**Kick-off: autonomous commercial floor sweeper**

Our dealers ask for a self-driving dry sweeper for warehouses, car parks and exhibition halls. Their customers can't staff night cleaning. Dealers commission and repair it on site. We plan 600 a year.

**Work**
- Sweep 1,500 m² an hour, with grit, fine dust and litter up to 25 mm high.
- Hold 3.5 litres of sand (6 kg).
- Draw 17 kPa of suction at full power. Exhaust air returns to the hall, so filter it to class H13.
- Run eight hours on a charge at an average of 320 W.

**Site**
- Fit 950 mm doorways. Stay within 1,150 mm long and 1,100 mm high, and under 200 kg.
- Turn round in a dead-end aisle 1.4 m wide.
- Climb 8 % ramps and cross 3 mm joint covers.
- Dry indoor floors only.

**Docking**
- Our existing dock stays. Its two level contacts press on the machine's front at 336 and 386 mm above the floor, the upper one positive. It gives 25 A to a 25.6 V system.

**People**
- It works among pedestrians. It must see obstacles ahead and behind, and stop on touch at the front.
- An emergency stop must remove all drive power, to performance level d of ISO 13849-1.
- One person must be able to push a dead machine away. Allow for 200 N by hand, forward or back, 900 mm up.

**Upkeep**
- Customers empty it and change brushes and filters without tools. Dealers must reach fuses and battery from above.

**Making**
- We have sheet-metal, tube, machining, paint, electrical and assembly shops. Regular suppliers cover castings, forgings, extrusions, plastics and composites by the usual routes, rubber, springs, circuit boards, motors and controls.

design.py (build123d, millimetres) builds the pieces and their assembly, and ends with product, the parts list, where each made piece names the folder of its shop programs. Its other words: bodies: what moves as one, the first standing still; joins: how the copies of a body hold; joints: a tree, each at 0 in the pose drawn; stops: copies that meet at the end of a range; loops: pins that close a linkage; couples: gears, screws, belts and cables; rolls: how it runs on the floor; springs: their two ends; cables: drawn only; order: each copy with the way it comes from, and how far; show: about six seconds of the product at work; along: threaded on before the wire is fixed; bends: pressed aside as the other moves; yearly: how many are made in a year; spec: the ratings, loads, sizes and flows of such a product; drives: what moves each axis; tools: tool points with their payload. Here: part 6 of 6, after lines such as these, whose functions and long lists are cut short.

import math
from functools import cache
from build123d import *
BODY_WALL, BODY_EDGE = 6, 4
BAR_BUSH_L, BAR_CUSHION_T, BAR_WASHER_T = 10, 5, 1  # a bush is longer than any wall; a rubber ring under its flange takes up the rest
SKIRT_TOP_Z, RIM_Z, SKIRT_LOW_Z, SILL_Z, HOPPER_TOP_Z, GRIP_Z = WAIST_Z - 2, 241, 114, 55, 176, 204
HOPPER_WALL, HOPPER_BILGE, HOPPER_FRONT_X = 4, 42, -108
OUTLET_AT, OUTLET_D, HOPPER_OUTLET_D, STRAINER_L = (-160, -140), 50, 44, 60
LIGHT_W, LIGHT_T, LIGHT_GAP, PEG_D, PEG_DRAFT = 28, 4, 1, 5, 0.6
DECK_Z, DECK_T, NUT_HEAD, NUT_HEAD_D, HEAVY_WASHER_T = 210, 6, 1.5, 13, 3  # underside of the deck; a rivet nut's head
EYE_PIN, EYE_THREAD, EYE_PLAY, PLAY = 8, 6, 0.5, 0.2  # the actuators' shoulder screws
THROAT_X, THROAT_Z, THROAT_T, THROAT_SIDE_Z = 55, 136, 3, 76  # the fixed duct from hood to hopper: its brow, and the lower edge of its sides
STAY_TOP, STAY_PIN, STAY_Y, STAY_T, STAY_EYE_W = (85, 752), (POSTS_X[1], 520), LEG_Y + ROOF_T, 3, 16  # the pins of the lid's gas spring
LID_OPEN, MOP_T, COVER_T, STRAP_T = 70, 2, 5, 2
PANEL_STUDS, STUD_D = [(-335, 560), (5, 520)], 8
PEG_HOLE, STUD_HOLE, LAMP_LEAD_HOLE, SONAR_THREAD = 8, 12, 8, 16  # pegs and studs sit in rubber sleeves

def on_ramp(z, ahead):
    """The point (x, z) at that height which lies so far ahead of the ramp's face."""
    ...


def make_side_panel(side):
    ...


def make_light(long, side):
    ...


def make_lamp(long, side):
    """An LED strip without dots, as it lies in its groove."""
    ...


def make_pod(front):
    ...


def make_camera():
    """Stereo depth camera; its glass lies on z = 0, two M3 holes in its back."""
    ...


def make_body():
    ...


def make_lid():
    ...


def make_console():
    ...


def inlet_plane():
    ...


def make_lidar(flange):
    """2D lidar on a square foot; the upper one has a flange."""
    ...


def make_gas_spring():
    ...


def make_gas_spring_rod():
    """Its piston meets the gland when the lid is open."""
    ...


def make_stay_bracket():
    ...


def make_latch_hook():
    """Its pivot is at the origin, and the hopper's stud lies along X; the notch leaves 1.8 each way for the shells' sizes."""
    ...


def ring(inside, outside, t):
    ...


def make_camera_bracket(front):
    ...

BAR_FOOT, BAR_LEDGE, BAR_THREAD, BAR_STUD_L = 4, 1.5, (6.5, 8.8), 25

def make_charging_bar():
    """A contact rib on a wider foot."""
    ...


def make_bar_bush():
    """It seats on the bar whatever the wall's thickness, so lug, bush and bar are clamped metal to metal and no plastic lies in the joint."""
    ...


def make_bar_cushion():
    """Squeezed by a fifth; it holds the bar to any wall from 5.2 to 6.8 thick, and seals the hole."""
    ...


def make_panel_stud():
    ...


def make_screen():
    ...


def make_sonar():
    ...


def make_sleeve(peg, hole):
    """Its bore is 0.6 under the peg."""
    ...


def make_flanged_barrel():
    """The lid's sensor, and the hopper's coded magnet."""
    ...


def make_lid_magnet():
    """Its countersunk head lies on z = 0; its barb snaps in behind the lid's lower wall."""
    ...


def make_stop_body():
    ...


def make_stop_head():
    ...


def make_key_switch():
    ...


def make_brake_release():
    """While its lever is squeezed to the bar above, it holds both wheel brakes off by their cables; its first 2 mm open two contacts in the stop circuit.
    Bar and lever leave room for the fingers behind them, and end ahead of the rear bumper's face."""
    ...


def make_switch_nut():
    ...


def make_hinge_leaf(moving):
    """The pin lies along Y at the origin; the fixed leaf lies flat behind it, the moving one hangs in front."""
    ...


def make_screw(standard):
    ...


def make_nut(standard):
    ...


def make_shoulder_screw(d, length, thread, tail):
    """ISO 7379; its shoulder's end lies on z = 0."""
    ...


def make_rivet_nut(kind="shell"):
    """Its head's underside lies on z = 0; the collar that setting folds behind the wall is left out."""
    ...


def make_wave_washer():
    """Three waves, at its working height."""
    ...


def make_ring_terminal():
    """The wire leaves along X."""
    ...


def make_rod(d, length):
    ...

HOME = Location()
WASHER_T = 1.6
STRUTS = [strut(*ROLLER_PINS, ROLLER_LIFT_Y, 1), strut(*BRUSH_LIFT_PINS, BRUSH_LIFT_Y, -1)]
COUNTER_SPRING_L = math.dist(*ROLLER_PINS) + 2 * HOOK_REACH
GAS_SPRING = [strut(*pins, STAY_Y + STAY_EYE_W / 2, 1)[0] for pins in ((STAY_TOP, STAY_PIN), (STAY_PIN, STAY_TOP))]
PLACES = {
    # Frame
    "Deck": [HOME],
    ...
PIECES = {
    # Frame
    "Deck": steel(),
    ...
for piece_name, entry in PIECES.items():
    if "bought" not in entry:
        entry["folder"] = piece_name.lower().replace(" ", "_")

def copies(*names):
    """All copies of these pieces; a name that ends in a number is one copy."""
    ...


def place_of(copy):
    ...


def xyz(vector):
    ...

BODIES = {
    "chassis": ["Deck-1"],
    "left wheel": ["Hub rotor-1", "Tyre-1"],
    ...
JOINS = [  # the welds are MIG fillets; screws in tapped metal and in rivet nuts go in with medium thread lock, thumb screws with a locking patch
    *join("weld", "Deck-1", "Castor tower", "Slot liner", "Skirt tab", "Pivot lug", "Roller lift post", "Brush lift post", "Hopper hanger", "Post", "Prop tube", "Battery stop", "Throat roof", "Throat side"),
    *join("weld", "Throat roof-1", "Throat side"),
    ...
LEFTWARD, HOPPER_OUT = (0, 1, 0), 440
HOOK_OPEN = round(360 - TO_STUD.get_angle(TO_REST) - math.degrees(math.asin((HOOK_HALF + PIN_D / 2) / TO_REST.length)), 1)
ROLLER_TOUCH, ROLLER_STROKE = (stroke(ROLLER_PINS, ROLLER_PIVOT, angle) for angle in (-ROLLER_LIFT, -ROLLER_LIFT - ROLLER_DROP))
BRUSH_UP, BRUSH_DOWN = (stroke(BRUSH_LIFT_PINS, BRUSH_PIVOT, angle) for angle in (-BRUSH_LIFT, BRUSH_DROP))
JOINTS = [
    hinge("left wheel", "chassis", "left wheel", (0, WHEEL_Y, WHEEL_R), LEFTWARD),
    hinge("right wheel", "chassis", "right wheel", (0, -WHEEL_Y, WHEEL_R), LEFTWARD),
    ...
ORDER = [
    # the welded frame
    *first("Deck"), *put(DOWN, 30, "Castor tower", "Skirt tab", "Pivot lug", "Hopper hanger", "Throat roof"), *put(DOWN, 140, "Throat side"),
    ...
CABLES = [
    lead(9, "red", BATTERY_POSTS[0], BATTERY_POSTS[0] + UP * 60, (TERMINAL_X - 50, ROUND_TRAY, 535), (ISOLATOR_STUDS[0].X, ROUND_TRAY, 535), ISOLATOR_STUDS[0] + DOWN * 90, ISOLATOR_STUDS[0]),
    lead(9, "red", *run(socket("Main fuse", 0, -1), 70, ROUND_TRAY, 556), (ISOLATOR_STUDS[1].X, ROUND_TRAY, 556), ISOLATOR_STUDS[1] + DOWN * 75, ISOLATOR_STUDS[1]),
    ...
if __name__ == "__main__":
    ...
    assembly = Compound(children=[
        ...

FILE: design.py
        *[place * make_wave_washer() for place in PLACES["Wave washer"]],  # Wave washer
        *[place * make_latch_hook() for place in PLACES["Latch hook"]],  # Latch hook
        HOME * make_body(),  # Body-1
        *[place * make_screw("ISO7380 M6x16") for place in PLACES["Body screw"]],  # Body screw
        *[place * ring(6.4, 18, WASHER_T) for place in PLACES["Large washer"]],  # Large washer
        *[place * ring(6.4, 24, HEAVY_WASHER_T) for place in PLACES["Heavy washer"]],  # Heavy washer
        HOME * make_side_panel(1),  # Left panel-1
        HOME * make_side_panel(-1),  # Right panel-1
        *[place * make_panel_stud() for place in PLACES["Panel stud"]],  # Panel stud
        *[place * make_sleeve(STUD_D, STUD_HOLE) for place in PLACES["Stud sleeve"]],  # Stud sleeve
        *[place * make_sleeve(PEG_D, PEG_HOLE) for place in PLACES["Peg sleeve"]],  # Peg sleeve
        *[place * make_rivet_nut() for place in PLACES["Panel nut"]],  # Panel nut
        *[place * ring(6.4, 12, WASHER_T) for place in PLACES["Panel washer"]],  # Panel washer
        *[place * make_screw("ISO7380 M6x25") for place in PLACES["Panel screw"]],  # Panel screw
        HOME * make_light(True, 1),  # Left long light-1
        HOME * make_light(True, -1),  # Right long light-1
        HOME * make_light(False, 1),  # Left short light-1
        HOME * make_light(False, -1),  # Right short light-1
        *[place * make_lamp(True, 1) for place in PLACES["Left long lamp"]],  # Left long lamp
        *[place * make_lamp(True, -1) for place in PLACES["Right long lamp"]],  # Right long lamp
        *[place * make_lamp(False, 1) for place in PLACES["Left short lamp"]],  # Left short lamp
        *[place * make_lamp(False, -1) for place in PLACES["Right short lamp"]],  # Right short lamp
        *[place * make_pod(True) for place in PLACES["Front pod"]],  # Front pod
        *[place * make_pod(False) for place in PLACES["Side pod"]],  # Side pod
        *[place * make_screw("TAPPING 3.5x16") for place in PLACES["Pod screw"]],  # Pod screw
        *[place * make_camera() for place in PLACES["Camera"]],  # Camera
        *[place * make_screw("ISO7380 M3x6") for place in PLACES["Camera screw"]],  # Camera screw
        *[place * make_camera_bracket(True) for place in PLACES["Front camera bracket"]],  # Front camera bracket
        *[place * make_camera_bracket(False) for place in PLACES["Side camera bracket"]],  # Side camera bracket
        *[place * make_screw("TAPPING 3.5x9.5") for place in PLACES["Camera bracket screw"]],  # Camera bracket screw
        *[place * make_sonar() for place in PLACES["Sonar"]],  # Sonar
        *[place * make_nut("ISO4035 M16x1") for place in PLACES["Sonar nut"]],  # Sonar nut
        *[place * make_charging_bar() for place in PLACES["Charging bar"]],  # Charging bar
        *[place * make_bar_bush() for place in PLACES["Bar bush"]],  # Bar bush
        *[place * make_bar_cushion() for place in PLACES["Bar cushion"]],  # Bar cushion
        *[place * ring(4.3, 9, BAR_WASHER_T) for place in PLACES["Bar washer"]],  # Bar washer
        *[place * make_rod(4, BAR_STUD_L) for place in PLACES["Bar stud"]],  # Bar stud
        *[place * make_nut("ISO4032 M4") for place in PLACES["Bar nut"]],  # Bar nut
        *[place * make_ring_terminal() for place in PLACES["Ring terminal"]],  # Ring terminal
        *[place * make_stop_body() for place in PLACES["Stop button"]],  # Stop button
        *[place * make_stop_head() for place in PLACES["Stop head"]],  # Stop head
        *[place * make_key_switch() for place in PLACES["Key switch"]],  # Key switch
        *[place * make_brake_release() for place in PLACES["Brake release"]],  # Brake release
        *[place * make_switch_nut() for place in PLACES["Switch nut"]],  # Switch nut
        *[place * make_flanged_barrel() for place in PLACES["Lid sensor"]],  # Lid sensor
        HOME * make_console(),  # Console-1
        *[place * make_rivet_nut() for place in PLACES["Console nut"]],  # Console nut
        *[place * ring(6.4, 13, BODY_WALL - NUT_HEAD) for place in PLACES["Console spacer"]],  # Console spacer
        *[place * make_screw("ISO7380 M6x30") for place in PLACES["Console screw"]],  # Console screw
        *[place * make_rivet_nut("small") for place in PLACES["Small console nut"]],  # Small console nut
        *[place * make_lidar(True) for place in PLACES["Upper lidar"]],  # Upper lidar
        *[place * make_screw("ISO7380 M3x16") for place in PLACES["Upper lidar screw"]],  # Upper lidar screw
        *[place * make_screen() for place in PLACES["Screen"]],  # Screen
        *[place * make_screw("ISO7380 M3x20") for place in PLACES["Screen screw"]],  # Screen screw
        HOME * make_lid(),  # Lid-1
        *[place * make_rivet_nut() for place in PLACES["Lid nut"]],  # Lid nut
        *[place * make_lid_magnet() for place in PLACES["Lid magnet"]],  # Lid magnet
        *[place * make_hinge_leaf(False) for place in PLACES["Fixed leaf"]],  # Fixed leaf
        *[place * make_hinge_leaf(True) for place in PLACES["Moving leaf"]],  # Moving leaf
        *[place * make_screw("ISO10642 M6x25") for place in PLACES["Lid screw"]],  # Lid screw
        *[place * make_gas_spring() for place in PLACES["Gas spring"]],  # Gas spring
        *[place * make_gas_spring_rod() for place in PLACES["Gas spring rod"]],  # Gas spring rod
        HOME * make_stay_bracket(),  # Stay bracket-1
        *[place * make_screw("ISO7380 M6x20") for place in PLACES["Stay bracket screw"]],  # Stay bracket screw
        *[place * make_shoulder_screw(EYE_PIN, STAY_EYE_W, EYE_THREAD, 11) for place in PLACES["Stay screw"]],  # Stay screw
        *[place * make_nut("ISO7040 M6") for place in PLACES["Stay nut"]],  # Stay nut
        *[place * make_screw("ISO7380 M5x16") for place in PLACES["Hinge screw"]],  # Hinge screw
    ])

product = {
    "name": "Autonomous floor sweeper",
    "yearly": 600,
    "pieces": PIECES,
    "bodies": BODIES,
    "joins": JOINS,
    "joints": JOINTS,
    "loops": [  # the weight of roller and brushes keeps each pin at the outer end of its rod's slot, as on a level floor
        {"between": ["roller rod", "roller deck"], "at": xyz(STRUTS[0][1].position), "axis": list(LEFTWARD)},
        {"between": ["brush rod", "brush carrier"], "at": xyz(STRUTS[1][1].position), "axis": list(LEFTWARD)},
        {"between": ["gas spring rod", "chassis"], "at": xyz(GAS_SPRING[1].position), "axis": list(LEFTWARD)}],
    "springs": [{"copy": "Counter spring-1", "from": ["chassis", xyz(place_of("Counter spring-1").position)], "to": ["roller deck", xyz((place_of("Counter spring-1") * Pos(0, 0, COUNTER_SPRING_L)).position)]}],
    "bends": [["Hood lip-1", other] for other in copies("Throat roof", "Throat side", "Cheek felt")],
    "couples": [{"follows": "roller rotor", "drive": "roller", "between": ["Motor pulley-1", "Roller pulley-1"], "belt": "Belt-1"}],

    "stops": [{"joint": "lid", "at": LID_OPEN, "between": ["Gas spring-1", "Gas spring rod-1"]},
              {"joint": "hopper", "at": 0, "between": ["Hopper-1", "Hopper hanger-1"]}, {"joint": "stop button", "at": 5, "between": ["Stop head-1", "Stop button-1"]},
              *[{"joint": f"{side} hook", "at": angle, "between": [f"Latch hook-{k}", stop]}
                for k, side in ((1, "left"), (2, "right")) for angle, stop in ((0, f"Pin bush-{k + 2}"), (HOOK_OPEN, f"Pin bush-{k + 4}"))]],
    "rolls": {"along": [1, 0, 0], "wheels": [["left wheel", "Tyre-1"], ["right wheel", "Tyre-2"], ["castor wheel", "Castor wheel-1"]]},
    "drives": [
        *[{"joint": f"{side} wheel", "by": [f"Hub stator-{k}", f"Hub rotor-{k}"], "rated": 15, "peak": 23, "speed": 344, "brake": True} for k, side in ((1, "left"), (2, "right"))],
        *[{"joint": f"{side} brush", "by": [f"Brush motor-{k}", f"Brush motor shaft-{k}"], "rated": 3, "peak": 6, "speed": 720} for k, side in ((1, "left"), (2, "right"))],
        {"joint": "roller", "by": ["Roller motor-1", "Roller motor shaft-1"], "rated": 1.8, "peak": 3.6, "speed": 6000},
        *[{"joint": f"{lift} actuator", "by": [f"Actuator-{k}", f"Actuator rod-{k}"], "rated": 750, "peak": 750, "speed": 10, "brake": True} for k, lift in ((1, "roller"), (2, "brush"))],
        {"joint": "blower", "by": ["Blower-1", "Impeller-1"], "rated": 0.115, "peak": 0.19, "speed": 168000},
    ],
    "tools": [{"on": "Hopper-1", "at": [-250, 0, SILL_Z + HOPPER_WALL], "payload_kg": 6}],  # 3.5 litres of sand
    "cables": CABLES,
    "order": ORDER,
    "show": [
        {"move": {"brush actuator": BRUSH_UP}, "seconds": 0.6},
        {"light": True, "seconds": 0.3},
        {"move": {"brush actuator": 0, "roller actuator": ROLLER_TOUCH}, "seconds": 1},
        {"move": {"roll": 900, "left brush": -1440, "right brush": 1440, "roller": 2880, "blower": 7200}, "seconds": 3, "steady": True},
        {"move": {"roller actuator": 0, "lid": LID_OPEN}, "seconds": 1.2},
        {"move": {"lid": 0}, "seconds": 0.8},
    ],
    "spec": {
        "size": [1025, 850, 975], "grams": 175000, "volts": 25.6, "watts": 320, "run_hours": 8,
        "flows": [{"of": "air", "bar": 0.17, "in": [on_ramp(THROAT_Z, 15)[0], 0, THROAT_Z], "out": [*OUTLET_AT, HOPPER_TOP_Z - 25], "bore": 5},  # from the throat, through the strainer's slots
                  {"of": "air", "bar": 0.17, "in": [*OUTLET_AT, HOPPER_TOP_Z - 25], "out": xyz(inlet_plane().offset(-25).origin), "bore": 36}],
        "loads": [{"on": "Console-1", "newtons": 200, "way": [1, 0, 0], "at": [-335, 225, 900]}],
    },
}
